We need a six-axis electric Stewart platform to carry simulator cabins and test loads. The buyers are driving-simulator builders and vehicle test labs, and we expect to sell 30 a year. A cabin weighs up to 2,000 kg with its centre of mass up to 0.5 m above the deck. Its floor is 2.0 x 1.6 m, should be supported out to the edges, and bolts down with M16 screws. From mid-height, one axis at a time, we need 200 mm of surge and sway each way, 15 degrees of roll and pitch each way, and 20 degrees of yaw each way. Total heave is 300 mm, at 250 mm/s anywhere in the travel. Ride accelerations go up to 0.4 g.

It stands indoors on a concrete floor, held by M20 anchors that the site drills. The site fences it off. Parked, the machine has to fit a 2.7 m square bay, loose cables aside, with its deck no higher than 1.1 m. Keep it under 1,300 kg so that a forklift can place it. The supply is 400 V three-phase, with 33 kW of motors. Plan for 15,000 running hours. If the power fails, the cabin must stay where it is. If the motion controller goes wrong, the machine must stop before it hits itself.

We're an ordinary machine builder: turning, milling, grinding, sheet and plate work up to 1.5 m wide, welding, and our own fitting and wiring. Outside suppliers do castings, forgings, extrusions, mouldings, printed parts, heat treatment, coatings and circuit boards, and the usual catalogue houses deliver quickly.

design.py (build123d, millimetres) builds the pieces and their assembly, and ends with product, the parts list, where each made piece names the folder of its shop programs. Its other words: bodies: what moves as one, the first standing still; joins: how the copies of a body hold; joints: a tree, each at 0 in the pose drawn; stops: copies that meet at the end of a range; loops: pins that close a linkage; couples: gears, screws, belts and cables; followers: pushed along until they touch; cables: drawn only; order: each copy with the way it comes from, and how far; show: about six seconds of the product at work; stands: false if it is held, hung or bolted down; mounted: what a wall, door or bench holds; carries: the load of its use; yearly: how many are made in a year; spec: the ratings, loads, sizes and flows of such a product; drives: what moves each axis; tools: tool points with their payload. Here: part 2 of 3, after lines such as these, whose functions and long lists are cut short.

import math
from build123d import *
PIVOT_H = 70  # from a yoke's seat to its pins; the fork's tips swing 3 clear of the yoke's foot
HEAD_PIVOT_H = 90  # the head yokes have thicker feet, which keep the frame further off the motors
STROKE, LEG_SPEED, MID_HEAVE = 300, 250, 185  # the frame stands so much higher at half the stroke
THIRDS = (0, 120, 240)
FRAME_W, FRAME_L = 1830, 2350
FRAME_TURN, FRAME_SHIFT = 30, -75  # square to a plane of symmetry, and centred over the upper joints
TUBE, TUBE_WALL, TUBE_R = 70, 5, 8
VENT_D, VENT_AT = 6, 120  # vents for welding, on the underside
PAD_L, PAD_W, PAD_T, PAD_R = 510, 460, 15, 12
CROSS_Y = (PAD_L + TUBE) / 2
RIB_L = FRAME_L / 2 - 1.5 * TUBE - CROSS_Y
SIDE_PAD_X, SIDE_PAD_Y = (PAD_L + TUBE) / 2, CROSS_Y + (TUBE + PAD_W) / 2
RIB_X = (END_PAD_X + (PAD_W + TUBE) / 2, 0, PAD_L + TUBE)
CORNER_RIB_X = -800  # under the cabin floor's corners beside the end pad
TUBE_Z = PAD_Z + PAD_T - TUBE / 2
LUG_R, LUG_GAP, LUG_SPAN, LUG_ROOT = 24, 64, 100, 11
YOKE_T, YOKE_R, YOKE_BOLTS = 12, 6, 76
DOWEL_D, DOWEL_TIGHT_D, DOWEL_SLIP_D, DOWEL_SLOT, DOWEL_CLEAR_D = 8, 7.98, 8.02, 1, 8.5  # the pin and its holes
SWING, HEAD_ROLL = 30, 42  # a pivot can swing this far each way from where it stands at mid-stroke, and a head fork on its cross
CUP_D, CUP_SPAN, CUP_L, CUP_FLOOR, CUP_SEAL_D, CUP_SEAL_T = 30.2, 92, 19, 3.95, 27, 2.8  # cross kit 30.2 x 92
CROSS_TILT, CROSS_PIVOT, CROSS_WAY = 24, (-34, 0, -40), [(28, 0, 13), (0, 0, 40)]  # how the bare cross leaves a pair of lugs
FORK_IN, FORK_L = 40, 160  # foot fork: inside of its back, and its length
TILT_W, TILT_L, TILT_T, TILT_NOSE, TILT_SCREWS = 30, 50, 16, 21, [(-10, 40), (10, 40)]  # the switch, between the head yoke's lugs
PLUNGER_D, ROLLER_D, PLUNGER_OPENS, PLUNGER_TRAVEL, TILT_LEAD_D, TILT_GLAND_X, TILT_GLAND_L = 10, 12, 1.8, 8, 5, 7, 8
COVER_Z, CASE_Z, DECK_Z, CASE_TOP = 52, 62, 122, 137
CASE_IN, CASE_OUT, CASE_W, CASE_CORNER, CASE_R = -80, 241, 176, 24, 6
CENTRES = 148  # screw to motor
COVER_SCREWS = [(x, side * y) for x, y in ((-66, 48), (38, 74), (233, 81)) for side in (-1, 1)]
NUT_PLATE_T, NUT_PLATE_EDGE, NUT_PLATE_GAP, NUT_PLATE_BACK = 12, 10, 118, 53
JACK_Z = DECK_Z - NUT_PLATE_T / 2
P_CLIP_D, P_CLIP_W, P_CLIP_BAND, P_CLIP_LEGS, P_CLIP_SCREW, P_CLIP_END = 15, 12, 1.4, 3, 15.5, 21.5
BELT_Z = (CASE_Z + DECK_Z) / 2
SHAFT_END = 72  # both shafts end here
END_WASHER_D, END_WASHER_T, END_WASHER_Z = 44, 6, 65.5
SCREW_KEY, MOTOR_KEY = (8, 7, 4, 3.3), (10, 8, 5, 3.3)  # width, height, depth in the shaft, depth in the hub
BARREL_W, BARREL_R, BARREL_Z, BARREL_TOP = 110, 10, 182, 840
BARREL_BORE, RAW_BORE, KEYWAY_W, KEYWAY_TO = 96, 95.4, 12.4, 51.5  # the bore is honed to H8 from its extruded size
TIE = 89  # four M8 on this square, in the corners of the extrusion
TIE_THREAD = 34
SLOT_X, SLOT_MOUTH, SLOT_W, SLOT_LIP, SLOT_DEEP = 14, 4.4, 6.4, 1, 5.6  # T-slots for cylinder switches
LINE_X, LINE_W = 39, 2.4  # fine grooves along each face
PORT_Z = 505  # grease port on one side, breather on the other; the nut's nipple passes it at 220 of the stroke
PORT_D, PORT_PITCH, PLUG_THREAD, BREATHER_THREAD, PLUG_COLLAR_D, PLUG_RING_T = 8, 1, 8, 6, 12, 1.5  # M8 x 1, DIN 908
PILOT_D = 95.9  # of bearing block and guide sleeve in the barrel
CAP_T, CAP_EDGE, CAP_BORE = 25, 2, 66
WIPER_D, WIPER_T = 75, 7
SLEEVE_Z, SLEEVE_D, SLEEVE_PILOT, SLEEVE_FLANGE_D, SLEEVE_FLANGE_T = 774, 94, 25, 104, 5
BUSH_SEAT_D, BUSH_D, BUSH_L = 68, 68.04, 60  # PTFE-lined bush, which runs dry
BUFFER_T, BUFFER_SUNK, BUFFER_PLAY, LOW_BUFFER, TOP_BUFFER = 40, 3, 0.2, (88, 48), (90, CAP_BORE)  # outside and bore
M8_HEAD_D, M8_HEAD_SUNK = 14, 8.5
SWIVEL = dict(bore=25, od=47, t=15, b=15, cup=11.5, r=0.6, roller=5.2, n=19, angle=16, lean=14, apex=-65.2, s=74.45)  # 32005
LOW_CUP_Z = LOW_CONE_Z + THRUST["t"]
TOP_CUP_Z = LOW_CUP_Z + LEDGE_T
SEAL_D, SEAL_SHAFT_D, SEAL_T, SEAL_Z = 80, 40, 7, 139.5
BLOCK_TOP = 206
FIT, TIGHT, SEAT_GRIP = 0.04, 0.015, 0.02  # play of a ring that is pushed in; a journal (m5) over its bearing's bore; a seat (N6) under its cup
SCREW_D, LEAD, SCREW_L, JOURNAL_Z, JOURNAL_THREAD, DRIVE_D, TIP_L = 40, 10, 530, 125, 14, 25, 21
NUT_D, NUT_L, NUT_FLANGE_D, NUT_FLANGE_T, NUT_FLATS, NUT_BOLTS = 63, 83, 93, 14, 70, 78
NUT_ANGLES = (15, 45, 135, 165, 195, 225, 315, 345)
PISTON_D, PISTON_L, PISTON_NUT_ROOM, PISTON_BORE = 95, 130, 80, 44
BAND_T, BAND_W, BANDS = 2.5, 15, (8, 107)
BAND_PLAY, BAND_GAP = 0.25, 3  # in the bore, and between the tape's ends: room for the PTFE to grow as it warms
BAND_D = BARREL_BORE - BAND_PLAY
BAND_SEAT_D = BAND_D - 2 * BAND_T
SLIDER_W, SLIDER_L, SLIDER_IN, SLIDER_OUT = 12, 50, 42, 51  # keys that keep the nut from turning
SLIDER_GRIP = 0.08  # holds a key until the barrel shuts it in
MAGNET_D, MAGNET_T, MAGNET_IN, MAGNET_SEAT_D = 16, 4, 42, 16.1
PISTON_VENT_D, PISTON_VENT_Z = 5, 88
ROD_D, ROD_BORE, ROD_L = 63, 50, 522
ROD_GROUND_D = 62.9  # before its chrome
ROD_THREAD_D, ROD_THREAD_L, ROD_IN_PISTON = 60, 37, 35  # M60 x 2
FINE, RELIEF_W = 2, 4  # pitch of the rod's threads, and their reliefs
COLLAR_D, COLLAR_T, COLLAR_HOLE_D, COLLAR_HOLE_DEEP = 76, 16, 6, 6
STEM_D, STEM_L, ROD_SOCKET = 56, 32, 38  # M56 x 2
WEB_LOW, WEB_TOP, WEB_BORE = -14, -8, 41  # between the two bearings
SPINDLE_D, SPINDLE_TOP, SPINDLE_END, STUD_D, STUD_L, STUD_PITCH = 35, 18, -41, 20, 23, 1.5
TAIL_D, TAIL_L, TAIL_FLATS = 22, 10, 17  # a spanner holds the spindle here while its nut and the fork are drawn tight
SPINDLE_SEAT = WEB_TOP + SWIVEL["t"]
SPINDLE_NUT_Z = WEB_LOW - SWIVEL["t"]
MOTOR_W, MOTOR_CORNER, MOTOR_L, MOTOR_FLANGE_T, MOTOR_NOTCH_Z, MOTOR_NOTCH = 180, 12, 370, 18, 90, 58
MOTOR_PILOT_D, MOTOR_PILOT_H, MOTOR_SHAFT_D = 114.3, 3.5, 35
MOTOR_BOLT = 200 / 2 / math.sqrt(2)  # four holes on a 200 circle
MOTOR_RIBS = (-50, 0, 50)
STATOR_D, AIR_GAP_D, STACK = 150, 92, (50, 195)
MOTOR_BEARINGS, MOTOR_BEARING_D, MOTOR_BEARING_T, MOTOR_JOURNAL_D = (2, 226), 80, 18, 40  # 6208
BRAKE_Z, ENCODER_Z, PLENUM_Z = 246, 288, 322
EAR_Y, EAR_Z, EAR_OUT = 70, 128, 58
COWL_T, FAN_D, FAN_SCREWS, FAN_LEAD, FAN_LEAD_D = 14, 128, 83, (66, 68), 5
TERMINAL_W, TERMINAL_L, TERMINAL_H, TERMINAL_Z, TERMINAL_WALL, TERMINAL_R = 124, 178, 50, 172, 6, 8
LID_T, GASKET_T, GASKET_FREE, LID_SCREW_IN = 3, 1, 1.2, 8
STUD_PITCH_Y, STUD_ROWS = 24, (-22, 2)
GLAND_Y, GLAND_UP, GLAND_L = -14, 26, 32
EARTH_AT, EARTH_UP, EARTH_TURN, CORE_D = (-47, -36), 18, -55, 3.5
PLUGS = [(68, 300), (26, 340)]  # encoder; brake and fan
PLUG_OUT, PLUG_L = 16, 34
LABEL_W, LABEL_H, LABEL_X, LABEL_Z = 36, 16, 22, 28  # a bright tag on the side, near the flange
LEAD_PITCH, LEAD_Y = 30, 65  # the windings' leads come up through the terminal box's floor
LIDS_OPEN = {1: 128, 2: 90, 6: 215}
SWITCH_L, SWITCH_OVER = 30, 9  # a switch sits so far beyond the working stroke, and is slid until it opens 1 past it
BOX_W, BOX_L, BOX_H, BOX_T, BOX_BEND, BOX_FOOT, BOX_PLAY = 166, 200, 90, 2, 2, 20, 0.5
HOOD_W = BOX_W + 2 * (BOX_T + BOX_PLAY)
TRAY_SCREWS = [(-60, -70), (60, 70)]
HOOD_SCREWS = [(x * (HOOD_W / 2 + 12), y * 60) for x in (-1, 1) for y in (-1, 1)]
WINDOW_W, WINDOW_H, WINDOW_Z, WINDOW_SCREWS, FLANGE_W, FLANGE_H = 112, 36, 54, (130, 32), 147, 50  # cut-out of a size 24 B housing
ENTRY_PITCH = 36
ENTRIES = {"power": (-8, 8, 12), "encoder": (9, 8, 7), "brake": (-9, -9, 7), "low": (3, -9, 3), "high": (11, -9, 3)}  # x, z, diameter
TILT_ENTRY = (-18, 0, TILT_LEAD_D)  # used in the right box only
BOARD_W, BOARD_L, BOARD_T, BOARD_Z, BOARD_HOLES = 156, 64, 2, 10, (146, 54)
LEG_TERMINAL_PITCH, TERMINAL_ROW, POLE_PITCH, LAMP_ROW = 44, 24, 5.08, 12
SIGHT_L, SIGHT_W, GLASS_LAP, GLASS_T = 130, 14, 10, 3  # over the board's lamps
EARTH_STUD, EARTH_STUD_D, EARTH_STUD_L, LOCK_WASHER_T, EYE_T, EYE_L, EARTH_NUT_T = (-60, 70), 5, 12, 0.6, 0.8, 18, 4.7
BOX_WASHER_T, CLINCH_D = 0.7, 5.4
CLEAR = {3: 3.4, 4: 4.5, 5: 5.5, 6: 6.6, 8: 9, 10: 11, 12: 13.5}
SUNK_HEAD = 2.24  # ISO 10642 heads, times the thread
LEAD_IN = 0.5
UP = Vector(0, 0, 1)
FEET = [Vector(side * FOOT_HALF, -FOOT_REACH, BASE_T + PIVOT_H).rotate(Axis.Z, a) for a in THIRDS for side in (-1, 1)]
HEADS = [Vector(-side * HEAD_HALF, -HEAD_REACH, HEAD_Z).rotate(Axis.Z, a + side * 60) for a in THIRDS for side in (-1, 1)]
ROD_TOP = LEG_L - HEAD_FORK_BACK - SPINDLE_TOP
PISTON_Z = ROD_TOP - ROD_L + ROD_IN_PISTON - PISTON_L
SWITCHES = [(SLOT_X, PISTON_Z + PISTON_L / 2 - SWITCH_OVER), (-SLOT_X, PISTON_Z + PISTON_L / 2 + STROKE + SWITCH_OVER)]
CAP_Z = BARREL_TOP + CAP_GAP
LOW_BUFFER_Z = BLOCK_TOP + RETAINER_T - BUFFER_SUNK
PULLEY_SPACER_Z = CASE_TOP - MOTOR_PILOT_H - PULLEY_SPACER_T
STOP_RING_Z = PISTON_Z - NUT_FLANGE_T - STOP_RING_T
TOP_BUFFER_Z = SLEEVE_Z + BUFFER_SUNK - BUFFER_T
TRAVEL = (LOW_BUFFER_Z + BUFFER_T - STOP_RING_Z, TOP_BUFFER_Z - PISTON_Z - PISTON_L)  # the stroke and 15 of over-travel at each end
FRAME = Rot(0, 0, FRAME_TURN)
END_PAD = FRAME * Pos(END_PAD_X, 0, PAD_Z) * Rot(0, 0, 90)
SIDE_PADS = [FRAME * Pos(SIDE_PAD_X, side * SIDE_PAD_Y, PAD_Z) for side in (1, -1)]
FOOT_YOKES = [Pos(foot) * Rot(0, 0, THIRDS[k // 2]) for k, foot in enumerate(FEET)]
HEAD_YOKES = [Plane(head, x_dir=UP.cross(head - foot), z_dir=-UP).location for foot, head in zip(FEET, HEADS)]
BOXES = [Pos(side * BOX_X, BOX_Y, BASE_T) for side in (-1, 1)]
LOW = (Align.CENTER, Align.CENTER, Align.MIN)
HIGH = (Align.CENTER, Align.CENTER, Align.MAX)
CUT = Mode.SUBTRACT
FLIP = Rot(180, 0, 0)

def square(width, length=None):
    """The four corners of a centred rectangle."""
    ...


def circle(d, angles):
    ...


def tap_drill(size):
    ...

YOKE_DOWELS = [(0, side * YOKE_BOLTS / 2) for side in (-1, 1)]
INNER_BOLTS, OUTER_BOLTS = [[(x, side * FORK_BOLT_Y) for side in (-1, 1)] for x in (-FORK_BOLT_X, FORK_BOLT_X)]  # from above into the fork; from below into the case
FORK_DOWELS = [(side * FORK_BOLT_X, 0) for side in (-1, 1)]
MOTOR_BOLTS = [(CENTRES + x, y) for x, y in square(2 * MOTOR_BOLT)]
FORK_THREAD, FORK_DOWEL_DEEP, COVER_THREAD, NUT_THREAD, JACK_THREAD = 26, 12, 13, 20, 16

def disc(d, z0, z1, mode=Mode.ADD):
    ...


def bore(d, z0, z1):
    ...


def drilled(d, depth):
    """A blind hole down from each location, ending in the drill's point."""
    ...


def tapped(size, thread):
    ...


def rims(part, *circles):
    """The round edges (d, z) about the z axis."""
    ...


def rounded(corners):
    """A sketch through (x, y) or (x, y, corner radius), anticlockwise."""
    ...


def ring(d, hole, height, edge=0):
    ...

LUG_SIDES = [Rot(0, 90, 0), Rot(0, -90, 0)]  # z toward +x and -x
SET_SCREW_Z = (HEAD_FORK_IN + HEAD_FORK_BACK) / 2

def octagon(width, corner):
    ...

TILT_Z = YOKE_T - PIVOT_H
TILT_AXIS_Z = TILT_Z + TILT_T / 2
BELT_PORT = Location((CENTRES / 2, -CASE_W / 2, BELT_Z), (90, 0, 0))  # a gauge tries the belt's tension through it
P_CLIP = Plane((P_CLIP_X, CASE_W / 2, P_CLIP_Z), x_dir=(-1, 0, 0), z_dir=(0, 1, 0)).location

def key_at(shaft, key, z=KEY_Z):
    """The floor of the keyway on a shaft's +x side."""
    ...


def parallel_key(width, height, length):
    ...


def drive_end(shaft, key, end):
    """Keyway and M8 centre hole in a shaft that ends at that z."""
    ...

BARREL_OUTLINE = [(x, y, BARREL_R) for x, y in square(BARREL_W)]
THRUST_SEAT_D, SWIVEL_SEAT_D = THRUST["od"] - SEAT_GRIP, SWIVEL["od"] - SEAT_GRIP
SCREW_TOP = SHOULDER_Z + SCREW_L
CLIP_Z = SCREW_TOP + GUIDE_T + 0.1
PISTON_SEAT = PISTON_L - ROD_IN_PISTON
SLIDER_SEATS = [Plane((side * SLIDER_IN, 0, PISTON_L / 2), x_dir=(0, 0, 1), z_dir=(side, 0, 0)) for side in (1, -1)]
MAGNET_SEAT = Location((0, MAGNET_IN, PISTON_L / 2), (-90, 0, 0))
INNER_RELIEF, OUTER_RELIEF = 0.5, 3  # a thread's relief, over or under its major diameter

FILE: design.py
def make_piston():
    # Aluminium, so that the magnet's field reaches the switches.
    with BuildPart() as piston:
        disc(PISTON_D, 0, PISTON_L)
        for z in BANDS:
            bore(PISTON_D, z, z + BAND_W)
            disc(BAND_SEAT_D, z, z + BAND_W)
        bore(PISTON_BORE, 0, PISTON_L)
        bore(NUT_D, 0, PISTON_NUT_ROOM)
        bore(ROD_THREAD_D, PISTON_SEAT, PISTON_L)
        bore(ROD_THREAD_D + INNER_RELIEF, PISTON_SEAT, PISTON_SEAT + RELIEF_W)
        chamfer(rims(piston, (PISTON_D, 0), (PISTON_D, PISTON_L), (NUT_D, 0), (ROD_THREAD_D, PISTON_L)), LEAD_IN)
        with Locations(*[Pos(x, y) * FLIP for x, y in circle(NUT_BOLTS, NUT_ANGLES)]):
            tapped(8, NUT_THREAD)
        with BuildSketch(*SLIDER_SEATS):
            SlotOverall(SLIDER_L, SLIDER_W)
        extrude(amount=SLIDER_OUT - SLIDER_IN, mode=CUT)
        with Locations(MAGNET_SEAT):
            bore(MAGNET_SEAT_D, 0, 2 * MAGNET_T)
        with Locations(Location((0, 0, PISTON_VENT_Z), (-90, 0, 0))):
            bore(PISTON_VENT_D, 0, PISTON_D / 2)
    return piston.part


def make_piston_key():
    return parallel_key(SLIDER_W + SLIDER_GRIP, SLIDER_OUT - SLIDER_IN, SLIDER_L + SLIDER_GRIP)


def make_wear_band():
    with BuildPart() as band:
        disc(BAND_D, 0, BAND_W - 0.2)
        bore(BAND_SEAT_D, 0, BAND_W)
        with Locations((0, BAND_D / 2)):  # its ends lie on the plain bore, away from the keyways
            Box(BAND_GAP, 4 * BAND_T, BAND_W, align=LOW, mode=CUT)
    return band.part


def make_magnet():
    with BuildPart() as magnet:
        disc(MAGNET_D, 0, MAGNET_T)
    return magnet.part


def make_rod():
    with BuildPart() as rod:
        disc(ROD_GROUND_D, ROD_THREAD_L, ROD_L)
        disc(ROD_THREAD_D - OUTER_RELIEF, ROD_THREAD_L - RELIEF_W, ROD_THREAD_L)
        disc(ROD_THREAD_D, 0, ROD_THREAD_L - RELIEF_W)
        bore(ROD_BORE, 0, ROD_L)
        bore(STEM_D, ROD_L - ROD_SOCKET, ROD_L)
        bore(STEM_D + INNER_RELIEF, ROD_L - ROD_SOCKET, ROD_L - ROD_SOCKET + RELIEF_W)
        chamfer(rims(rod, (ROD_THREAD_D, 0)), OUTER_RELIEF / 2)
        chamfer(rims(rod, (ROD_GROUND_D, ROD_L), (STEM_D, ROD_L), (ROD_BORE, 0)), LEAD_IN)
    return rod.part


def make_swivel_collar():
    with BuildPart() as collar:
        disc(COLLAR_D, 0, COLLAR_T)
        disc(STEM_D - OUTER_RELIEF, -RELIEF_W, 0)
        disc(STEM_D, -STEM_L, -RELIEF_W)
        bore(WEB_BORE, WEB_LOW, WEB_TOP)
        bore(SWIVEL_SEAT_D, WEB_TOP, COLLAR_T)
        bore(SWIVEL_SEAT_D, -STEM_L, WEB_LOW)
        chamfer(rims(collar, (STEM_D, -STEM_L), (COLLAR_D, COLLAR_T)), OUTER_RELIEF / 2)
        chamfer(rims(collar, (SWIVEL_SEAT_D, COLLAR_T), (SWIVEL_SEAT_D, -STEM_L)), LEAD_IN)
        with Locations(*[Location((side * COLLAR_D / 2, 0, COLLAR_T / 2), (0, side * 90, 0)) for side in (-1, 1)]):
            drilled(COLLAR_HOLE_D, COLLAR_HOLE_DEEP)  # for a pin spanner
    return collar.part


STUD_RELIEF_D, STUD_RELIEF_W = 17.6, 3
SPINDLE_RELIEF_D, SPINDLE_RELIEF_Z = 22.6, SPINDLE_NUT_Z - 1


def make_swivel_spindle():
    with BuildPart() as spindle:
        disc(TAIL_D, SPINDLE_END - TAIL_L, SPINDLE_END)
        chamfer(rims(spindle, (TAIL_D, SPINDLE_END - TAIL_L)), LEAD_IN)
        with Locations((0, 0, SPINDLE_END)):
            Box(TAIL_D + 2, TAIL_FLATS, TAIL_L, align=HIGH, mode=Mode.INTERSECT)
        disc(SWIVEL["bore"], SPINDLE_END, SPINDLE_RELIEF_Z)
        disc(SPINDLE_RELIEF_D, SPINDLE_RELIEF_Z, SPINDLE_RELIEF_Z + STUD_RELIEF_W)
        disc(SWIVEL["bore"] + TIGHT, SPINDLE_RELIEF_Z + STUD_RELIEF_W, SPINDLE_SEAT)
        disc(SPINDLE_D, SPINDLE_SEAT, SPINDLE_TOP)
        disc(STUD_RELIEF_D, SPINDLE_TOP, SPINDLE_TOP + STUD_RELIEF_W)
        disc(STUD_D, SPINDLE_TOP + STUD_RELIEF_W, SPINDLE_TOP + STUD_L)
        chamfer(rims(spindle, (SWIVEL["bore"], SPINDLE_END), (STUD_D, SPINDLE_TOP + STUD_L), (SPINDLE_D, SPINDLE_TOP)), 2 * LEAD_IN)
    return spindle.part


# ================================================================ barrel and front end
SLOT_OUTLINE = [(-SLOT_W / 2, -SLOT_DEEP), (SLOT_W / 2, -SLOT_DEEP), (SLOT_W / 2, -SLOT_LIP), (SLOT_MOUTH / 2, -SLOT_LIP), (SLOT_MOUTH / 2, 0), (-SLOT_MOUTH / 2, 0), (-SLOT_MOUTH / 2, -SLOT_LIP), (-SLOT_W / 2, -SLOT_LIP)]


def barrel_section(hollow=BARREL_BORE):
    with BuildSketch() as section:
        RectangleRounded(BARREL_W, BARREL_W, BARREL_R)
        Circle(hollow / 2, mode=CUT)
        Rectangle(2 * KEYWAY_TO, KEYWAY_W, mode=CUT)
        with Locations(*square(TIE)):
            Circle(tap_drill(8) / 2, mode=CUT)
        with Locations(*[(side * SLOT_X, BARREL_W / 2) for side in (-1, 1)]):
            Polygon(*SLOT_OUTLINE, align=None, mode=CUT)
        with Locations(*[Rot(0, 0, a) * Pos(side * LINE_X, BARREL_W / 2) for a in (0, 90, 180, 270) for side in (-1, 1)]):
            RegularPolygon(LINE_W / 2, 4, mode=CUT)
    return section.sketch


PORTS = [Location((0, side * BARREL_W / 2, PORT_Z), (-side * 90, 0, 0)) for side in (-1, 1)]


def make_barrel():
    with BuildPart() as barrel:
        extrude(Plane.XY.offset(BARREL_Z) * barrel_section(), BARREL_TOP - BARREL_Z)
        with Locations(*square(TIE)):
            bore(8, BARREL_Z, BARREL_Z + TIE_THREAD)
            bore(8, BARREL_TOP - TIE_THREAD, BARREL_TOP)
        with Locations(*PORTS):
            bore(PORT_D, -BARREL_W / 4, 0)
    return barrel.part


SLEEVE_TOP = BARREL_TOP + SLEEVE_FLANGE_T


def make_guide_sleeve():
    with BuildPart() as sleeve:
        disc(SLEEVE_D, SLEEVE_Z, BARREL_TOP)
        disc(PILOT_D, BARREL_TOP - SLEEVE_PILOT, BARREL_TOP)
        disc(SLEEVE_FLANGE_D - 2 * FIT, BARREL_TOP, SLEEVE_TOP)
        bore(CAP_BORE, SLEEVE_Z, SLEEVE_TOP)
        bore(BUSH_SEAT_D, SLEEVE_TOP - BUSH_L, SLEEVE_TOP)
        bore(TOP_BUFFER[0] + BUFFER_PLAY, SLEEVE_Z, SLEEVE_Z + BUFFER_SUNK)
        chamfer(rims(sleeve, (SLEEVE_D, SLEEVE_Z), (PILOT_D, BARREL_TOP - SLEEVE_PILOT), (BUSH_SEAT_D, SLEEVE_TOP), (SLEEVE_FLANGE_D - 2 * FIT, SLEEVE_TOP)), LEAD_IN)
    return sleeve.part


def make_guide_bush():
    return ring(BUSH_D, ROD_D, BUSH_L, LEAD_IN)


def make_front_cap():
    with BuildPart() as cap:
        extrude(rounded(BARREL_OUTLINE), CAP_T)
        chamfer(cap.edges().group_by(Axis.Z)[-1], CAP_EDGE)
        bore(CAP_BORE, 0, CAP_T)
        bore(SLEEVE_FLANGE_D, 0, SLEEVE_TOP - CAP_Z)
        bore(WIPER_D, CAP_T - WIPER_T, CAP_T)
        chamfer(rims(cap, (WIPER_D, CAP_T), (SLEEVE_FLANGE_D, 0)), LEAD_IN)
        with Locations(*square(TIE)):
            bore(CLEAR[8], 0, CAP_T)
            bore(M8_HEAD_D, CAP_T - M8_HEAD_SUNK, CAP_T)
    return cap.part


def make_limit_switch():
    with BuildPart() as switch:
        with BuildSketch():
            Polygon(*SLOT_OUTLINE, align=None)
            offset(amount=-0.05, kind=Kind.INTERSECTION)
        extrude(amount=SWITCH_L / 2, both=True)
    return switch.part


def make_breather():
    with BuildPart() as breather:
        with BuildSketch():
            RegularPolygon(5.5, 6, major_radius=False)
        extrude(amount=4)
        disc(PORT_D, -BREATHER_THREAD, 0)
        bore(5, -BREATHER_THREAD, 1)
        bore(8, 3, 4)  # the sintered disc lies between
    return breather.part


def make_port_plug():
    with BuildPart() as plug:
        disc(PLUG_COLLAR_D, 0, 3)
        disc(PORT_D, -PLUG_THREAD, 0)
        chamfer(rims(plug, (PLUG_COLLAR_D, 3), (PORT_D, -PLUG_THREAD)), LEAD_IN)
        socket(4, 3, 4)
    return plug.part


def make_plug_ring():
    return ring(PLUG_COLLAR_D, PORT_D + 0.2, PLUG_RING_T)


# ================================================================ servo motor and its fan, as bought
ON_MOTOR = Plane((MOTOR_W / 2, 0, TERMINAL_Z), x_dir=(0, 1, 0), z_dir=(1, 0, 0)).location  # the terminal box: x across, y up the motor
LID_SCREWS = square(TERMINAL_W - 2 * LID_SCREW_IN, TERMINAL_L - 2 * LID_SCREW_IN)
LID_PIVOT = LID_SCREWS[3]
STUDS = [(k * STUD_PITCH_Y, y) for y in STUD_ROWS for k in (-1, 0, 1)]
MOTOR_EARTH = Pos(*EARTH_AT, EARTH_UP) * Rot(0, 0, EARTH_TURN)
FAN_HOLES = circle(2 * FAN_SCREWS, (0, 90, 180, 270))


def make_motor_housing():
    with BuildPart() as housing:
        extrude(rounded(octagon(MOTOR_W, MOTOR_CORNER)), MOTOR_L)
        disc(MOTOR_PILOT_D, -MOTOR_PILOT_H, 0)
        with BuildSketch(Plane.XY.offset(MOTOR_FLANGE_T)):  # the cooling air leaves at the corners, over the flange's screws
            with Locations(*square(2 * MOTOR_NOTCH + 60)):
                RectangleRounded(60, 60, 12)
        extrude(amount=MOTOR_NOTCH_Z - MOTOR_FLANGE_T, mode=CUT)
        with Locations(*[Rot(0, 0, a) * Pos(MOTOR_W / 2, y, MOTOR_FLANGE_T) for a in (0, 90, 180, 270) for y in MOTOR_RIBS]):
            Box(6, 5, MOTOR_L, align=LOW, mode=CUT)
        with Locations(*square(2 * MOTOR_BOLT)):
            bore(CLEAR[12], 0, MOTOR_L)
            bore(21, MOTOR_NOTCH_Z, MOTOR_L)
        bore(MOTOR_JOURNAL_D + 2, -MOTOR_PILOT_H, BRAKE_Z)
        bore(STATOR_D, MOTOR_BEARINGS[0] + MOTOR_BEARING_T, MOTOR_BEARINGS[1])
        bore(MOTOR_BEARING_D, MOTOR_BEARINGS[0], MOTOR_BEARINGS[1] + MOTOR_BEARING_T)
        bore(STATOR_D, BRAKE_Z, PLENUM_Z - 4)
        with BuildSketch(Plane.XY.offset(PLENUM_Z)):
            RectangleRounded(2 * FAN_SCREWS - 12, 2 * FAN_SCREWS - 12, 8)
        extrude(amount=MOTOR_L - PLENUM_Z, mode=CUT)
        with Locations(*FAN_HOLES):
            bore(4, MOTOR_L - 10, MOTOR_L)
        with BuildSketch(*[Plane.XZ.offset(y) for y in (-EAR_Y - 8, EAR_Y)]):  # lifting ears
            with Locations((MOTOR_W / 2, EAR_Z)):
                Polygon((0, -24), (EAR_OUT - 12, -14), (EAR_OUT - 12, 14), (0, 24), align=None)
                with Locations((EAR_OUT - 14, 0)):
                    Circle(14)
                    Circle(7, mode=CUT)
        extrude(amount=8)
    return housing.part


def make_motor_stator():
    with BuildPart() as stator:
        disc(STATOR_D, *STACK)
        disc(STATOR_D - 16, STACK[0] - 24, STACK[1] + 24)  # end windings
        bore(AIR_GAP_D + 2, 0, MOTOR_L)
    return stator.part


def make_motor_rotor():
    with BuildPart() as rotor:
        disc(MOTOR_SHAFT_D, SHAFT_END - CASE_TOP, 0)
        disc(MOTOR_JOURNAL_D, -MOTOR_PILOT_H, BRAKE_Z + 36)
        disc(MOTOR_JOURNAL_D + 8, MOTOR_BEARINGS[0] + MOTOR_BEARING_T, MOTOR_BEARINGS[1])
        disc(AIR_GAP_D, *STACK)
        disc(110, BRAKE_Z + 8, BRAKE_Z + 14)  # brake disc
        disc(10, BRAKE_Z, ENCODER_Z + 16)
        chamfer(rims(rotor, (MOTOR_SHAFT_D, SHAFT_END - CASE_TOP)), LEAD_IN)
        drive_end(MOTOR_SHAFT_D, MOTOR_KEY, SHAFT_END - CASE_TOP)
    return rotor.part


def make_motor_bearing():
    return ring(MOTOR_BEARING_D, MOTOR_JOURNAL_D + FIT, MOTOR_BEARING_T, 1)


def make_motor_brake():
    with BuildPart() as brake:
        disc(135, BRAKE_Z, ENCODER_Z)
        bore(114, BRAKE_Z + 7.7, BRAKE_Z + 14.3)
        bore(MOTOR_JOURNAL_D + 4, BRAKE_Z, ENCODER_Z)
    return brake.part


def make_motor_encoder():
    with BuildPart() as encoder:
        disc(60, ENCODER_Z, ENCODER_Z + 24)
        bore(10.2, ENCODER_Z, ENCODER_Z + 18)
    return encoder.part


def make_terminal_box():
    with BuildPart() as box:
        with BuildSketch():
            RectangleRounded(TERMINAL_W, TERMINAL_L, TERMINAL_R)
        extrude(amount=TERMINAL_H)
        extrude(Plane.XY.offset(4) * terminal_room(), TERMINAL_H, mode=CUT)
        with Locations(*LID_SCREWS):
            bore(5, TERMINAL_H - 14, TERMINAL_H)
        with Locations(EARTH_AT):
            disc(12, 0, EARTH_UP)
            bore(5, EARTH_UP - 14, EARTH_UP)
        with BuildSketch():
            with GridLocations(LEAD_PITCH, 1, 3, 1), Locations((0, LEAD_Y)):
                SlotOverall(22, 13)
        extrude(amount=4, mode=CUT)
        with Locations(Location((GLAND_Y, -TERMINAL_L / 2, GLAND_UP), (90, 0, 0))):
            bore(20, -TERMINAL_WALL, 0)
    return box.part


def terminal_room():
    with BuildSketch() as room:
        Rectangle(TERMINAL_W - 2 * TERMINAL_WALL, TERMINAL_L - 2 * TERMINAL_WALL)
        with Locations(*LID_SCREWS):
            Circle(7, mode=CUT)
    return room.sketch


def make_terminal_gasket():
    with BuildPart() as gasket:
        with BuildSketch():
            RectangleRounded(TERMINAL_W, TERMINAL_L, TERMINAL_R)
            add(terminal_room(), mode=CUT)
            with Locations(*LID_SCREWS):
                Circle(CLEAR[5] / 2, mode=CUT)
        extrude(amount=GASKET_FREE)
    return gasket.part


def make_terminal_lid():
    with BuildPart() as lid:
        with BuildSketch():
            RectangleRounded(TERMINAL_W, TERMINAL_L, TERMINAL_R)
        extrude(amount=LID_T)
        chamfer(lid.edges().group_by(Axis.Z)[-1], 1)
        with Locations(*LID_SCREWS):
            bore(CLEAR[5], 0, LID_T)
    return lid.part


def make_terminal_board():
    with BuildPart() as board:
        with Locations((0, sum(STUD_ROWS) / 2, 4)):
            Box(3 * STUD_PITCH_Y + 4, 54, 12, align=LOW)
            with GridLocations(STUD_PITCH_Y, 1, 4, 1):
                Box(3, 54, 24, align=LOW)
    return board.part


def make_terminal_link():
    """Two studs with their nuts, on one strap."""
    with BuildPart() as link:
        with Locations((0, sum(STUD_ROWS) / 2, 16)):
            Box(13, STUD_ROWS[1] - STUD_ROWS[0] + 16, 2, align=LOW)
        with BuildSketch(Plane.XY.offset(18)):
            with Locations(*[(0, y) for y in STUD_ROWS]):
                RegularPolygon(6.5, 6, major_radius=False)
        extrude(amount=8)
        with Locations(*[(0, y) for y in STUD_ROWS]):
            disc(6, 18, 32)
    return link.part


def make_cable_gland():
    with BuildPart() as gland:
        disc(20, -TERMINAL_WALL, GLAND_L - 6)
        with BuildSketch(Plane.XY, Plane.XY.offset(GLAND_L - 18)):
            RegularPolygon(12, 6, major_radius=False)
        extrude(amount=6)
        disc(23, GLAND_L - 12, GLAND_L)
        fillet(rims(gland, (23, GLAND_L)), 4)
        bore(ENTRIES["power"][2] + 0.4, -TERMINAL_WALL, GLAND_L)
    return gland.part


def make_motor_plug():
    """An angled plug on its socket; z stands off the motor, and the cable leaves toward -y."""
    with BuildPart() as plug:
        Box(24, 24, 4, align=LOW)
        disc(20, 0, PLUG_OUT + 10)
        fillet(rims(plug, (20, PLUG_OUT + 10)), 4)
        with Locations(Location((0, 0, PLUG_OUT), (90, 0, 0))):
            disc(15, 0, PLUG_L)
            disc(18, 20, 28)
    return plug.part


def make_rating_plate():
    with BuildPart() as plate:
        with BuildSketch():
            RectangleRounded(66, 34, 2)
        extrude(amount=0.8)
    return plate.part


def make_motor_tag():
    with BuildPart() as tag:
        with BuildSketch():
            RectangleRounded(LABEL_W, LABEL_H, 3)
        extrude(amount=0.8)
    return tag.part


def make_fan_cowl():
    with BuildPart() as cowl:
        extrude(rounded([(x, y, 10) for x, y in octagon(MOTOR_W, MOTOR_CORNER)]), COWL_T)
        fillet(cowl.edges().group_by(Axis.Z)[-1], 5)
        disc(FAN_D + 6, -36, 0)
        bore(FAN_D, -36, COWL_T)
        chamfer(rims(cowl, (FAN_D, COWL_T)), 3)
        with Locations(*FAN_HOLES):
            bore(CLEAR[4], 0, COWL_T)
            bore(8, 8, COWL_T)
        with Locations(FAN_LEAD):
            bore(FAN_LEAD_D + 0.4, 0, COWL_T)
    return cowl.part


def make_fan():
    with BuildPart() as fan:
        disc(46, -36, -2)
        with Locations((0, 0, -36)), PolarLocations(0, 2, 45, 180):
            Box(FAN_D - 0.2, 5, 3, align=LOW)
        with Locations(*[Rot(0, 0, 360 * k / 7) * Pos(39, 0, -16) * Rot(35, 0, 0) for k in range(7)]):
            Box(42, 32, 1.6)
    return fan.part


def make_fan_grille():
    with BuildPart() as grille:
        with BuildSketch(Plane.XY.offset(COWL_T - 7)):
            for d in range(FAN_D, 30, -24):
                Circle(d / 2)
                Circle(d / 2 - 2, mode=CUT)
            with PolarLocations(0, 2, 45, 180):
                Rectangle(FAN_D - 2, 4)
            Circle(9)
        extrude(amount=2)
    return grille.part


# ================================================================ junction box
BOX_WALLS = [Location((0, side * BOX_L / 2, WINDOW_Z), (-side * 90, 0, 0)) for side in (-1, 1)]  # z points out of the wall
BOARD_POSTS = square(*BOARD_HOLES)
STANDOFF_D = 4.2


def make_box_tray():
    out, high = BOX_L / 2, BOX_H - BOX_T - BOX_PLAY
    half = [(out, 0, BOX_BEND + BOX_T), (out, high), (out - BOX_T, high), (out - BOX_T, BOX_T, BOX_BEND)]
    with BuildPart() as tray:
        extrude(Plane.YZ * rounded(half + [(-y, *rest) for y, *rest in half[::-1]]), BOX_W / 2, both=True)
        with Locations(*BOX_WALLS):
            Box(WINDOW_W, WINDOW_H, BOX_T, align=HIGH, mode=CUT)
            with Locations(*square(*WINDOW_SCREWS)):
                bore(CLINCH_D, -BOX_T, 0)
        for d, points in ((CLEAR[6], TRAY_SCREWS), (STANDOFF_D, BOARD_POSTS), (EARTH_STUD_D, [EARTH_STUD])):
            with Locations(*points):
                bore(d, 0, BOX_T)
    return tray.part


def make_box_hood():
    out, outer = HOOD_W / 2, BOX_BEND + BOX_T
    half = [(out - BOX_T, BOX_H - BOX_T, BOX_BEND), (out - BOX_T, 0, outer), (out + BOX_FOOT, 0), (out + BOX_FOOT, BOX_T), (out, BOX_T, BOX_BEND), (out, BOX_H, outer)]
    with BuildPart() as hood:
        extrude(Plane.XZ * rounded(half + [(-x, *rest) for x, *rest in half[::-1]]), BOX_L / 2, both=True)
        with Locations(*HOOD_SCREWS):
            bore(CLEAR[6], 0, BOX_T)
        with BuildSketch(Plane.XY.offset(BOX_H)), Locations((0, LAMP_ROW)):
            SlotOverall(SIGHT_L, SIGHT_W)
        extrude(amount=-BOX_T, mode=CUT)
    return hood.part


GLASS_OUTLINE = [(x, y, 4) for x, y in square(SIGHT_L + 2 * GLASS_LAP, SIGHT_W + 2 * GLASS_LAP)]


def make_sight_glass():
    with BuildPart() as glass:
        extrude(rounded(GLASS_OUTLINE), GLASS_T)
    return glass.part


def make_earth_stud():
    with BuildPart() as stud:
        disc(EARTH_STUD_D, 0, EARTH_STUD_L)
        chamfer(rims(stud, (EARTH_STUD_D, EARTH_STUD_L)), 0.6)
    return stud.part


def make_lock_washer():
    return ring(2 * EARTH_STUD_D, EARTH_STUD_D + 0.3, LOCK_WASHER_T)


def make_box_washer():
    return ring(11, 6.4, BOX_WASHER_T)


def make_clinch_nut():
    with BuildPart() as nut:
        disc(7.9, 0, 2)
        disc(CLINCH_D, -0.9, 0)
        bore(4, -0.9, 2)
    return nut.part


def make_earth_lug():
    with BuildPart() as lug:
        add(ring(2 * EARTH_STUD_D, EARTH_STUD_D + 0.3, EYE_T))
        with Locations((4, 0)):
            Box(EYE_L - 4, 4, EYE_T, align=(Align.MIN, Align.CENTER, Align.MIN))
        with Locations(Location((EYE_L, 0, CORE_D / 2 + EYE_T), (0, -90, 0))):
            disc(CORE_D + EYE_T, 0, 9)
    return lug.part


def make_earth_nut():
    """ISO 4032"""
    with BuildPart() as nut:
        with BuildSketch():
            RegularPolygon(4, 6, major_radius=False)
            Circle(EARTH_STUD_D / 2, mode=CUT)
        extrude(amount=EARTH_NUT_T)
    return nut.part


def wall_flange():
    with BuildSketch() as flange:
        RectangleRounded(FLANGE_W, FLANGE_H, 5)
        with Locations(*square(*WINDOW_SCREWS)):
            Circle(CLEAR[4] / 2, mode=CUT)
    return flange.sketch


def make_entry_plate():
    with BuildPart() as plate:
        extrude(wall_flange(), 5)
        for x, z, d in ENTRIES.values():
            with Locations(*[(k * ENTRY_PITCH + x, z) for k in (-1, 0, 1)]):
                bore(d + 0.4, 0, 5)
        with Locations(TILT_ENTRY[:2]):
            bore(TILT_ENTRY[2] + 0.4, 0, 5)
    return plate.part


def make_box_connector():
    with BuildPart() as connector:
        extrude(wall_flange(), 5)
        with BuildSketch():
            RectangleRounded(WINDOW_W + 6, WINDOW_H + 7, 4)
        extrude(amount=28)
        Box(WINDOW_W - 4, WINDOW_H - 2, 12, align=HIGH)  # the modules' terminals
        with Locations((0, 0, 28)):
            Box(WINDOW_W - 2, WINDOW_H - 1, 10, align=HIGH, mode=CUT)
        with Locations((0, 0, 18)), GridLocations(18, 1, 6, 1):
            Box(15, WINDOW_H - 6, 8, align=LOW)
    return connector.part


def make_junction_board():
    with BuildPart() as board:
        Box(BOARD_W, BOARD_L, BOARD_T, align=LOW)
        with Locations(*square(*BOARD_HOLES)):
            bore(3.2, 0, BOARD_T)
    return board.part


def make_standoff():
    return ring(STANDOFF_D, 3, BOARD_Z)


# ================================================================ standard fasteners
# Screws of the legs and joints are class 10.9. They and the threads at both ends of the rod are set with medium-strength thread locker.
def socket(across, top, depth):
    with BuildSketch(Plane.XY.offset(top)) as hexagon:
        RegularPolygon(across / 2, 6, major_radius=False)
    extrude(hexagon.sketch, -depth, mode=CUT)


def cap_screw(size, length):
    """ISO 4762"""
    head, key = {3: (5.5, 2.5), 4: (7, 3), 5: (8.5, 4), 6: (10, 5), 8: (13, 6), 10: (16, 8), 12: (18, 10)}[size]
    with BuildPart() as screw:
        disc(head, 0, size)
        disc(size, -length, 0)
        chamfer(rims(screw, (head, size), (size, -length)), size / 12)
        socket(key, size, 0.55 * size)
    return screw.part


def sunk_screw(size, length):
    """ISO 10642"""
    with BuildPart() as screw:
        Cone(size / 2, SUNK_HEAD * size / 2, (SUNK_HEAD - 1) * size / 2, align=HIGH)
        disc(size, -length, 0)
        socket({5: 3, 6: 4, 8: 5, 12: 8}[size], 0, 0.4 * size)
    return screw.part


def set_screw(size, length):
    """ISO 4026"""
    with BuildPart() as screw:
        disc(size, -length, 0)
        chamfer(rims(screw, (size, -length)), 0.6)
        socket(size / 2, 0, 0.4 * length)
    return screw.part


def make_clip_washer():
    """ISO 7089"""
    return ring(10, 5.3, 1)


def dowel(length):
    """ISO 2338"""
    with BuildPart() as pin:
        disc(DOWEL_D, 0, length)
        chamfer(pin.edges().filter_by(GeomType.CIRCLE), 0.8)
    return pin.part


# ================================================================ where each copy goes, and in which order
PLACES, BODIES, JOINS, JOINTS, LOOPS, COUPLES, STOPS, FOLLOWERS, DRIVES = {}, {"base": []}, [], [], [], [], [], [], []


def fit(piece, body, *places):
    """Enters copies of a piece on a body, and gives their names."""
    known = PLACES.setdefault(piece, [])
    names = [f"{piece}-{len(known) + k + 1}" for k in range(len(places))]
    known.extend(places)
    BODIES.setdefault(body, []).extend(names)
    return names


def join(copies, other, how):
    JOINS.extend([copy, other[0], how] for copy in copies)
    return copies


def put(copies, way=None, travel=60):
    return {"put": copies, "from": way, "travel": travel} if way else {"put": copies}


def group(name, steps, way, travel):
    return [{"group": name, "steps": steps}, put([f"@{name}"], way, travel)]


def z_of(place):
    return Plane(place).z_dir


def screwed(screw, washer, thick, body, seats, travel):
    """Two steps: a washer on each seat, and a screw through it."""
    way = z_of(seats[0])
    return [put(fit(washer, body, *seats), way, travel), put(fit(screw, body, *[seat * Pos(0, 0, thick) for seat in seats]), way, travel)]


def swung_in(copies, lugs, lugs_move=False):
    """The step that brings the bare cross between two lugs, one trunnion after the other; or the lugs over the cross. z points to their tips."""
    sense, plane = -1 if lugs_move else 1, Plane(lugs)
    ways = [plane.from_local_coords(Vector(way).rotate(Axis.Y, CROSS_TILT * lugs_move) * sense) - plane.origin for way in CROSS_WAY]
    return {"put": copies, "turn": {"at": plane.from_local_coords(CROSS_PIVOT), "axis": -plane.y_dir, "angle": sense * CROSS_TILT}, "path": ways}


def cups(pieces, body, lugs, place, *aside):
    """Two bearings pressed into a pair of lugs and onto the cross, and a circlip behind each."""
    seats = [place * side * Pos(0, 0, CUP_SPAN / 2) for side in LUG_SIDES]
    travel = (LUG_SPAN - CUP_SPAN) / 2 + CUP_L + CUP_SEAL_T + LEAD_IN
    steps = [{"put": join(fit(piece, body, seat), lugs, "press"), "path": [z_of(seat) * travel, *aside]} for piece, seat in zip(pieces, seats)]
    return steps + [put(fit("Cup circlip", body, seat), z_of(seat), 20) for seat in seats]


def universal_joint(cross, yoke, yoke_body, on_yoke, fork, fork_body, on_fork):
    """A joint is pressed together on the bench, its fork upright for the ram. To part it, the circlips come out and the cross pushes out each cup."""
    return [swung_in(cross, on_yoke), *cups(("Greasing cup", "Needle cup"), yoke_body, yoke, on_yoke),
            swung_in(fork, on_fork * Rot(0, 180, 0), lugs_move=True), *cups(("Needle cup", "Needle cup"), fork_body, fork, on_fork, Plane(on_yoke).x_dir * 80)]

def yoke_dowels(place, body, plate, height=PIVOT_H):
    return put(join(fit("Yoke dowel", body, *[place * Pos(x, y, -height - 10.5) for x, y in YOKE_DOWELS]), plate, "press"), z_of(place), 20)


def fit_motor(n, at, leg, rotor_body):
    """The motor as it is bought; gives its copies, its stator and rotor, and the steps that follow its mounting."""
    box = at * ON_MOTOR
    housing, stator, rotor = fit("Motor housing", leg, at), fit("Motor stator", leg, at), fit("Motor rotor", rotor_body, at)
    parts = housing + stator + rotor + fit("Motor bearing", leg, *[at * Pos(0, 0, z) for z in MOTOR_BEARINGS])
    parts += fit("Motor brake", leg, at) + fit("Motor encoder", leg, at)
    parts += fit("Terminal box", leg, box) + fit("Terminal gasket", leg, box * Pos(0, 0, TERMINAL_H)) + fit("Terminal board", leg, box)
    parts += fit("Terminal link", leg, *[box * Pos(k * STUD_PITCH_Y, 0) for k in (-1, 0, 1)])
    parts += fit("Cable gland", leg, box * Location((GLAND_Y, -TERMINAL_L / 2, GLAND_UP), (90, 0, 0)))
    parts += fit("Motor plug", leg, *[at * Plane((x, MOTOR_W / 2, z), x_dir=(-1, 0, 0), z_dir=(0, 1, 0)).location for x, z in PLUGS])
    parts += fit("Rating plate", leg, box * Pos(8, 22 - TERMINAL_Z))
    parts += fit("Motor tag", leg, at * Location((LABEL_X, MOTOR_W / 2, LABEL_Z), (-90, 0, 0)))
    top = at * Pos(0, 0, MOTOR_L)
    fan = fit("Fan cowl", leg, top) + fit("Fan", leg, top) + fit("Fan grille", leg, top)
    rim = box * Pos(0, 0, TERMINAL_H + GASKET_T)
    lid = fit("Terminal lid", leg, rim * Pos(*LID_PIVOT) * Rot(0, 0, LIDS_OPEN.get(n, 0)) * Pos(*LID_PIVOT).inverse())
    seats = [rim * Pos(x, y, LID_T) for x, y in ([LID_PIVOT] if n in LIDS_OPEN else LID_SCREWS)]
    earth = box * MOTOR_EARTH
    later = [put(fan, z_of(at), 60), put(fit("Fan screw", leg, *[top * Pos(x, y, 8) for x, y in FAN_HOLES]), z_of(at), 30),
             put(fit("Lock washer", leg, earth), z_of(box), 60), *screwed("Earth screw", "Earth lug", EYE_T, leg, [earth * Pos(0, 0, LOCK_WASHER_T)], 60),
             put(lid, z_of(box), 20), *screwed("Lid screw", "Lock washer", LOCK_WASHER_T, leg, seats, 20)]
    return parts, stator, rotor, later


def leg_frame(k):
    along = (HEADS[k] - FEET[k]).normalized()
    return Plane(FEET[k], x_dir=Plane(FOOT_YOKES[k]).x_dir.cross(along), z_dir=along)


def fit_leg(k):
    """One leg: the steps that build it on the bench, with its head joint, and that stand it on its foot joint."""
    n, frame = k + 1, leg_frame(k)
    at, out, side, up = frame.location, frame.x_dir, frame.y_dir, frame.z_dir
    leg, screw, rotor, rod, head, low_cross, top_cross = (f"{body} {n}" for body in ("cylinder", "screw", "rotor", "rod", "head", "foot cross", "head cross"))
    z = lambda height: at * Pos(0, 0, height)
    down_at = lambda points, height: [at * Pos(x, y, height) * FLIP for x, y in points]
    up_at = lambda points, height: [at * Pos(x, y, height) for x, y in points]

    # Bearing block
    block = fit("Bearing block", leg, at)
    retainer, low_buffer = fit("Retainer", leg, z(BLOCK_TOP)), fit("Lower buffer", leg, z(LOW_BUFFER_Z))
    ledge = z(LOW_CUP_Z) * FLIP, z(TOP_CUP_Z)
    thrust_cups, thrust_cones = join(fit("Thrust cup", leg, *ledge), block, "press"), fit("Thrust cone", screw, *ledge)
    steps = [put(block), put(thrust_cups[:1], -up, 50), put(thrust_cups[1:], up, 30), put(thrust_cones[1:], up, 30),
             put(join(retainer, block, "press"), up, 20), put(join(low_buffer, retainer, "glue"), up, 20)]

    # Screw, piston and rod
    on_piston = z(PISTON_Z)
    spindle, nut, piston = fit("Ball screw", screw, at), fit("Ball nut", rod, on_piston), fit("Piston", rod, on_piston)
    stop_ring = fit("Stop ring", rod, z(STOP_RING_Z))
    moving = [put(spindle + nut), put(fit("Grease nipple", rod, on_piston * Location((0, -NUT_FLATS / 2, -NUT_FLANGE_T / 2), (90, 0, 0))), -side, 20),
              put(piston, up, SCREW_L), put(stop_ring, -up, 220), put(fit("Nut screw", rod, *down_at(circle(NUT_BOLTS, NUT_ANGLES), STOP_RING_Z + M8_HEAD_SUNK)), -up, 50),
              {"put": fit("Wear band", rod, *[z(PISTON_Z + height + 0.1) for height in BANDS]), "in_place": "wound"},
              *[put(join(fit("Piston key", rod, on_piston * seat.location), piston, "press"), z_of(at * seat.location), 20) for seat in SLIDER_SEATS],
              put(join(fit("Magnet", rod, on_piston * MAGNET_SEAT), piston, "glue"), side, 20),
              put(fit("Tip guide", screw, z(SCREW_TOP)), up, 30), put(fit("Circlip", screw, z(CLIP_Z)), up, 20),
              put(fit("Rod", rod, z(ROD_TOP - ROD_L)), up, SCREW_L)]
    # A tube through the lower cup backs the upper cone while the screw is pressed in; the lower cone and the seal follow.
    steps += group(f"screw set {n}", moving, up, 180)
    join(thrust_cones, spindle, "press")
    steps += [put(thrust_cones[:1], -up, 100), put(join(fit("Screw seal", leg, z(SEAL_Z)), block, "press"), -up, 80),
              put(fit("Seal sleeve", screw, z(CASE_TOP)), -up, 90), put(fit("Screw lock nut", screw, z(CASE_TOP)), -up, 80),
              put(join(fit("Screw key", screw, at * key_at(DRIVE_D, SCREW_KEY).location), spindle, "press"), out, 70)]

    # Barrel, case and front end
    barrel, case = fit("Barrel", leg, at), fit("Belt case", leg, at)
    switches = fit("Limit switch", leg, *[at * Pos(x, BARREL_W / 2, height) for x, height in SWITCHES])
    steps += [put(barrel, up, ROD_TOP - BARREL_Z + 10), put(join(switches, barrel, "clamp"), up, 540),
              *screwed("Port plug", "Plug ring", PLUG_RING_T, leg, [at * PORTS[0]], 20), put(fit("Breather", leg, at * PORTS[1]), side, 20),
              put(case, -up, 90), put(fit("Tie screw", leg, *down_at(square(TIE), DECK_Z + M8_HEAD_SUNK)), -up, 160)]
    sleeve, top_buffer, cap = fit("Guide sleeve", leg, at), fit("Upper buffer", leg, z(TOP_BUFFER_Z)), fit("Front cap", leg, z(CAP_Z))
    steps += group(f"guide {n}", [put(sleeve), put(join(fit("Guide bush", leg, z(SLEEVE_TOP - BUSH_L)), sleeve, "press"), up, 70), put(join(top_buffer, sleeve, "glue"), -up, 20)], up, 200)
    steps += group(f"cap {n}", [put(cap), put(join(fit("Wiper", leg, z(CAP_Z + CAP_T - WIPER_T)), cap, "press"), up, 20)], up, 110)
    steps.append(put(fit("Cap screw", leg, *up_at(square(TIE), CAP_Z + CAP_T - M8_HEAD_SUNK)), up, 60))

    # Head joint and swivel
    collar, stem = fit("Swivel collar", rod, z(ROD_TOP)), fit("Swivel spindle", head, z(ROD_TOP))
    seats = z(ROD_TOP + WEB_TOP), z(ROD_TOP + WEB_LOW) * FLIP
    outer, inner = join(fit("Swivel cup", rod, *seats), collar, "press"), join(fit("Swivel cone", head, *seats), stem, "press")
    pitch = Plane(HEAD_YOKES[k]).x_dir
    top = Plane(HEADS[k], x_dir=pitch, z_dir=-up)
    on_fork = top.location * Rot(0, 0, 90)
    head_fork, head_yoke = fit("Head fork", head, on_fork), fit("Head yoke", "frame", HEAD_YOKES[k])
    tilt_switch, plunger = fit("Tilt switch", "frame", HEAD_YOKES[k]), fit("Tilt plunger", f"plunger {n}", HEAD_YOKES[k])
    head_joint = [put(head_yoke), put(tilt_switch + plunger, -UP, 90),
                  put(fit("Switch screw", "frame", *[HEAD_YOKES[k] * Pos(x, y, TILT_Z + TILT_T) for x, y in TILT_SCREWS]), -UP, 30),
                  *universal_joint(fit("Cross", top_cross, top.location), head_yoke, "frame", HEAD_YOKES[k], head_fork, head, on_fork)]
    set_at = on_fork * Location((0, STUD_D / 2 + 10, SET_SCREW_Z), (-90, 0, 0))
    # The upper cone is pressed onto the bare spindle, the lower one while the spindle's shoulder stands on the anvil: no force passes the rollers.
    steps += group(f"swivel {n}", [put(collar), put(outer[:1], up, 40), put(outer[1:], -up, 40),
                                   *group(f"spindle {n}", [put(stem), put(inner[:1], -up, 70)], up, 80), put(inner[1:], -up, 50),
                                   put(fit("Spindle lock nut", head, z(ROD_TOP + SPINDLE_NUT_Z)), -up, 30),
                                   put(join(fit("Swivel seal", rod, z(ROD_TOP + COLLAR_T) * FLIP), collar, "press"), up, 40),
                                   *group(f"head joint {n}", head_joint, up, 30), put(fit("Fork set screw", head, set_at), z_of(set_at), 20)], up, 70)

    # Motor and belt
    on_motor = at * Pos(CENTRES, 0)
    motor, stator, shaft, later = fit_motor(n, on_motor * Pos(0, 0, CASE_TOP), leg, rotor)
    steps += group(f"motor {n}", [put(motor), put(fit("Pulley spacer", rotor, on_motor * Pos(0, 0, PULLEY_SPACER_Z)), -up, 70),
                                  put(join(fit("Motor key", rotor, on_motor * key_at(MOTOR_SHAFT_D, MOTOR_KEY).location), shaft, "press"), out, 150)], up, 90)
    # The motor's screws stay a turn loose until the jack screw has tensioned the belt; later a key reaches them through the motor's corners.
    steps += [put(fit("Motor plate", leg, on_motor * Pos(0, 0, DECK_Z - NUT_PLATE_T)), -up, 80),
              put(fit("Motor screw", leg, *up_at(MOTOR_BOLTS, CASE_TOP + MOTOR_FLANGE_T)), up, MOTOR_L + 40)]
    small, large = fit("Screw pulley", screw, at), fit("Motor pulley", rotor, on_motor)
    belt = fit("Belt", leg, z(BELT_Z))
    # The slack belt is laid between the motor pulley's flanges; both go in together, the belt sliding onto the screw's plain pulley.
    steps += [put(small, -up, 80), *group(f"belt {n}", [put(large), {"put": belt, "in_place": "wound"}], -up, 80)]
    ends = [(screw, z(END_WASHER_Z) * FLIP), (rotor, on_motor * Pos(0, 0, END_WASHER_Z) * FLIP)]
    steps += [put([copy for body, place in ends for copy in fit(piece, body, place)], -up, 40) for piece in ("End washer", "End screw")]
    steps += [put(fit("Jack screw", leg, at * Location((CASE_OUT, 0, JACK_Z), (0, 90, 0))), out, 40), *later]
    steps += screwed("Port plug", "Plug ring", PLUG_RING_T, leg, [at * BELT_PORT], 20)
    steps += [put(fit("Cable clip", leg, at * P_CLIP), side, 20), *screwed("Clip screw", "Clip washer", 1, leg, [at * P_CLIP * Pos(P_CLIP_SCREW, 0, P_CLIP_LEGS)], 20)]
    steps += [put(join(fit("Fork dowel", leg, *down_at(FORK_DOWELS, CASE_Z + FORK_DOWEL_DEEP - 1)), case, "press"), -up, 30),
              put(fit("Case cover", leg, at), -up, 40), put(fit("Cover screw", leg, *down_at(COVER_SCREWS, COVER_Z)), -up, 30)]

    # The foot joint is screwed to the base, and the leg onto its fork
    level, foot_yoke = Plane(FOOT_YOKES[k]).x_dir, fit("Yoke", "base", FOOT_YOKES[k])
    cross = fit("Cross", low_cross, Plane(FEET[k], x_dir=level, z_dir=out.cross(level)).location)
    foot_joint = universal_joint(cross, foot_yoke, "base", FOOT_YOKES[k], fit("Foot fork", leg, at), leg, at)
    standing = group(f"foot joint {n}", [put(foot_yoke), *foot_joint], UP, 30)
    for way in (-1, 1):
        seats = [FOOT_YOKES[k] * Pos(x, y, YOKE_T - PIVOT_H) for x, y in square(YOKE_BOLTS) if x * way > 0]
        standing.append({"put": fit("Yoke screw", "base", *seats), "path": [UP * 27, level * way * 40]})
    standing += [*group(f"leg {n}", steps, up, 40), put(fit("Case screw", leg, *up_at(INNER_BOLTS, CASE_TOP)), up, 110), put(fit("Fork screw", leg, *down_at(OUTER_BOLTS, FORK_IN)), -up, 50)]

    # The pivots have no stops of their own: the drives' end limits and the tilt switches stop the legs before a fork meets its yoke.
    def hinge(name, on, moves, point, axis, middle=None, swing=SWING):
        limits = {} if middle is None else {"range": [round(middle - swing), round(middle + swing)]}
        return {"name": f"{name} {n}", "type": "hinge", "on": on, "moves": moves, "at": point, "axis": axis, **limits}

    rising = (HEADS[k] - FEET[k]).get_angle(HEADS[k] + UP * MID_HEAVE - FEET[k])
    JOINTS.extend([hinge("foot pitch", "base", low_cross, FEET[k], level, rising), hinge("foot roll", low_cross, leg, FEET[k], out, math.degrees(math.asin(up.dot(level)))),
                   {"name": f"leg {n}", "type": "slide", "on": leg, "moves": rod, "at": z(SLEEVE_TOP).position, "axis": up, "range": TRAVEL, "after": {f"leg {m}": STROKE / 2 for m in range(1, 7) if m != n}},
                   hinge("twist", rod, head, z(ROD_TOP).position, up), hinge("head roll", head, top_cross, HEADS[k], top.y_dir, 0, HEAD_ROLL),
                   hinge("screw", leg, screw, z(LOW_CUP_Z).position, up), hinge("motor", leg, rotor, (on_motor * Pos(0, 0, CASE_TOP)).position, up)])
    if k:  # the frame closes a loop at each of the yoke's two bearings
        LOOPS.extend({"between": [top_cross, "frame"], "at": HEADS[k] + pitch * way * (CUP_SPAN - CUP_L) / 2, "axis": pitch} for way in (-1, 1))
    else:
        JOINTS.append(hinge("head pitch", top_cross, "frame", HEADS[k], pitch, rising))
    JOINTS.append({"name": f"tilt switch {n}", "type": "slide", "on": "frame", "moves": f"plunger {n}", "at": (HEAD_YOKES[k] * Pos(0, TILT_NOSE, TILT_AXIS_Z)).position, "axis": Plane(HEAD_YOKES[k]).y_dir, "range": [0, PLUNGER_TRAVEL]})
    FOLLOWERS.append({"joint": f"tilt switch {n}", "between": plunger + head_fork, "toward": -1})
    COUPLES.extend([{"follows": f"screw {n}", "drive": f"leg {n}", "ratio": -360 / LEAD, "between": spindle + nut, "unit": True},
                    {"follows": f"motor {n}", "drive": f"screw {n}", "between": large + small, "belt": belt[0]}])
    STOPS.extend([{"joint": f"leg {n}", "at": TRAVEL[0], "between": stop_ring + low_buffer}, {"joint": f"leg {n}", "at": TRAVEL[1], "between": piston + top_buffer}])
    # 35 N m at 1500 rpm through a belt of 1:1 and a 10 mm lead at 82%; the drive limits the peak to twice that
    DRIVES.append({"joint": f"leg {n}", "by": stator + shaft, "rated": 18000, "peak": 36000, "speed": LEG_SPEED, "brake": True})
    return standing


def fit_base():
    plates = fit("Base segment", "base", *[Rot(0, 0, a) for a in THIRDS])
    for k in range(3):
        join([plates[k]], [plates[k - 1]], "weld")  # MAG, from both sides of the bevelled seam
    return plates, [put(plates[:1]), put(plates[1:2], UP, 40), put(plates[2:], UP, 40)]


CORD_GRIP = FRAME * Pos(RIB_X[2], PAD_L / 2 - VENT_AT, TUBE_Z - TUBE / 2)


def fit_frame():
    """The tubes are MAG-welded on a table, upside down, all round each end; then the frame is turned over and takes its pads, and the seams are dressed."""
    along_x = lambda x, y, turn=0: FRAME * Pos(x, y, TUBE_Z) * Rot(0, 0, turn)
    longs = fit("Long edge tube", "frame", *[along_x(FRAME_SHIFT + side * (FRAME_W - TUBE) / 2, 0, side * 90) for side in (-1, 1)])
    shorts = fit("Short edge tube", "frame", *[along_x(FRAME_SHIFT, side * (FRAME_L - TUBE) / 2, 90 + side * 90) for side in (-1, 1)])
    crosses = fit("Cross tube", "frame", *[along_x(FRAME_SHIFT, side * CROSS_Y) for side in (-1, 1)])
    middles = fit("Pad tube", "frame", *[along_x(x, 0, 90) for x in RIB_X[::2]])
    end_pad, pads, ribs, closers = fit("End pad", "frame", END_PAD), [], [], []
    welds = [(a, b) for a in shorts + crosses for b in longs] + [(a, b) for a in middles + end_pad for b in crosses] + [(end_pad[0], longs[0]), (end_pad[0], middles[0])]
    for side, short, cross, piece, place in zip((-1, 1), shorts, crosses, ("Mirrored side pad", "Side pad"), SIDE_PADS[::-1]):
        row = fit("Rib tube", "frame", *[along_x(x, side * (CROSS_Y + (TUBE + RIB_L) / 2), 90) for x in (*RIB_X, CORNER_RIB_X)])
        closer = fit("Pad tube", "frame", along_x(SIDE_PAD_X, side * (SIDE_PAD_Y + (PAD_W + TUBE) / 2)))
        plate = fit(piece, "frame", place)
        welds += [(a, b) for a in row for b in (short, cross)] + [(a, b) for a in closer + plate for b in row[1:3]] + [(plate[0], cross), (plate[0], closer[0])]
        ribs, closers, pads = ribs + row, closers + closer, pads + plate
    JOINS.extend([a, b, "weld"] for a, b in welds)  # inner tubes and pads are drawn touching; the welder dresses them to a root gap of 0.5
    steps = [put(longs[:1]), put(shorts, -UP, 80), put(longs[1:], -UP, 80), put(crosses, -UP, 80), put(ribs + middles, -UP, 80), put(closers, -UP, 80), put(end_pad + pads, UP, 40)]
    steps.append(put(join(fit("Cord grip", "frame", CORD_GRIP), middles[1:], "snap"), -UP, 20))
    return [end_pad, pads[:1], pads[:1], pads[1:], pads[1:], end_pad], steps


def fit_box(n, at):
    tray = fit("Box tray", "base", at)
    posts = join(fit("Standoff", "base", *[at * Pos(x, y) for x, y in BOARD_POSTS]), tray, "press")
    stud = at * Pos(*EARTH_STUD)
    nuts = [put(join(fit("Clinch nut", "base", *[at * wall * Pos(x, y, -BOX_T) * FLIP for x, y in square(*WINDOW_SCREWS)]), tray, "press"), -z_of(wall), 10) for wall in BOX_WALLS]
    steps = group(f"box {n}", [put(tray), *nuts, put(posts + join(fit("Earth stud", "base", stud), tray, "press"), -UP, 20)], UP, 40)
    to_base = lambda points: screwed("Box screw", "Box washer", BOX_WASHER_T, "base", [at * Pos(x, y, BOX_T) for x, y in points], 30)  # the washers' teeth earth base and hood
    for piece, z in (("Lock washer", BOX_T), ("Earth lug", BOX_T + LOCK_WASHER_T), ("Earth nut", BOX_T + LOCK_WASHER_T + EYE_T)):
        steps.append(put(fit(piece, "base", stud * Pos(0, 0, z)), UP, 100))
    steps += [*to_base(TRAY_SCREWS),
              put(fit("Junction board", "base", at * Pos(0, 0, BOARD_Z)), UP, 100),
              put(fit("Board screw", "base", *[at * Pos(x, y, BOARD_Z + BOARD_T) for x, y in BOARD_POSTS]), UP, 20)]
    for piece, wall in zip(("Entry plate", "Box connector"), BOX_WALLS):
        steps += [put(fit(piece, "base", at * wall), z_of(wall), 30), put(fit("Flange screw", "base", *[at * wall * Pos(x, y, 5) for x, y in square(*WINDOW_SCREWS)]), z_of(wall), 20)]
    hood = fit("Box hood", "base", at)
    glass = join(fit("Sight glass", "base", at * Pos(0, LAMP_ROW, BOX_H - BOX_T - GLASS_T)), hood, "glue")  # clear silicone, which lets the acrylic move
    return steps + group(f"hood {n}", [put(hood), put(glass, -UP, 100)], UP, 110) + to_base(HOOD_SCREWS)


def fit_all():
    """Each leg leans on a trestle, and the frame hangs in the crane's slings, until all six head yokes are screwed on."""
    plates, order = fit_base()
    pads, frame_steps = fit_frame()
    for n, box in enumerate(BOXES):
        order += fit_box(n + 1, box)
    for k in range(6):
        order += [yoke_dowels(FOOT_YOKES[k], "base", [plates[k // 2]]), *fit_leg(k)]
        frame_steps.append(yoke_dowels(HEAD_YOKES[k], "frame", pads[k], HEAD_PIVOT_H))
    screws = fit("Pad screw", "frame", *[place * Pos(x, y, -HEAD_PIVOT_H - PAD_T) * FLIP for place in HEAD_YOKES for x, y in square(YOKE_BOLTS)])
    return order + group("frame", frame_steps, UP, 150) + [put(screws, UP, 40)]


ORDER = fit_all()
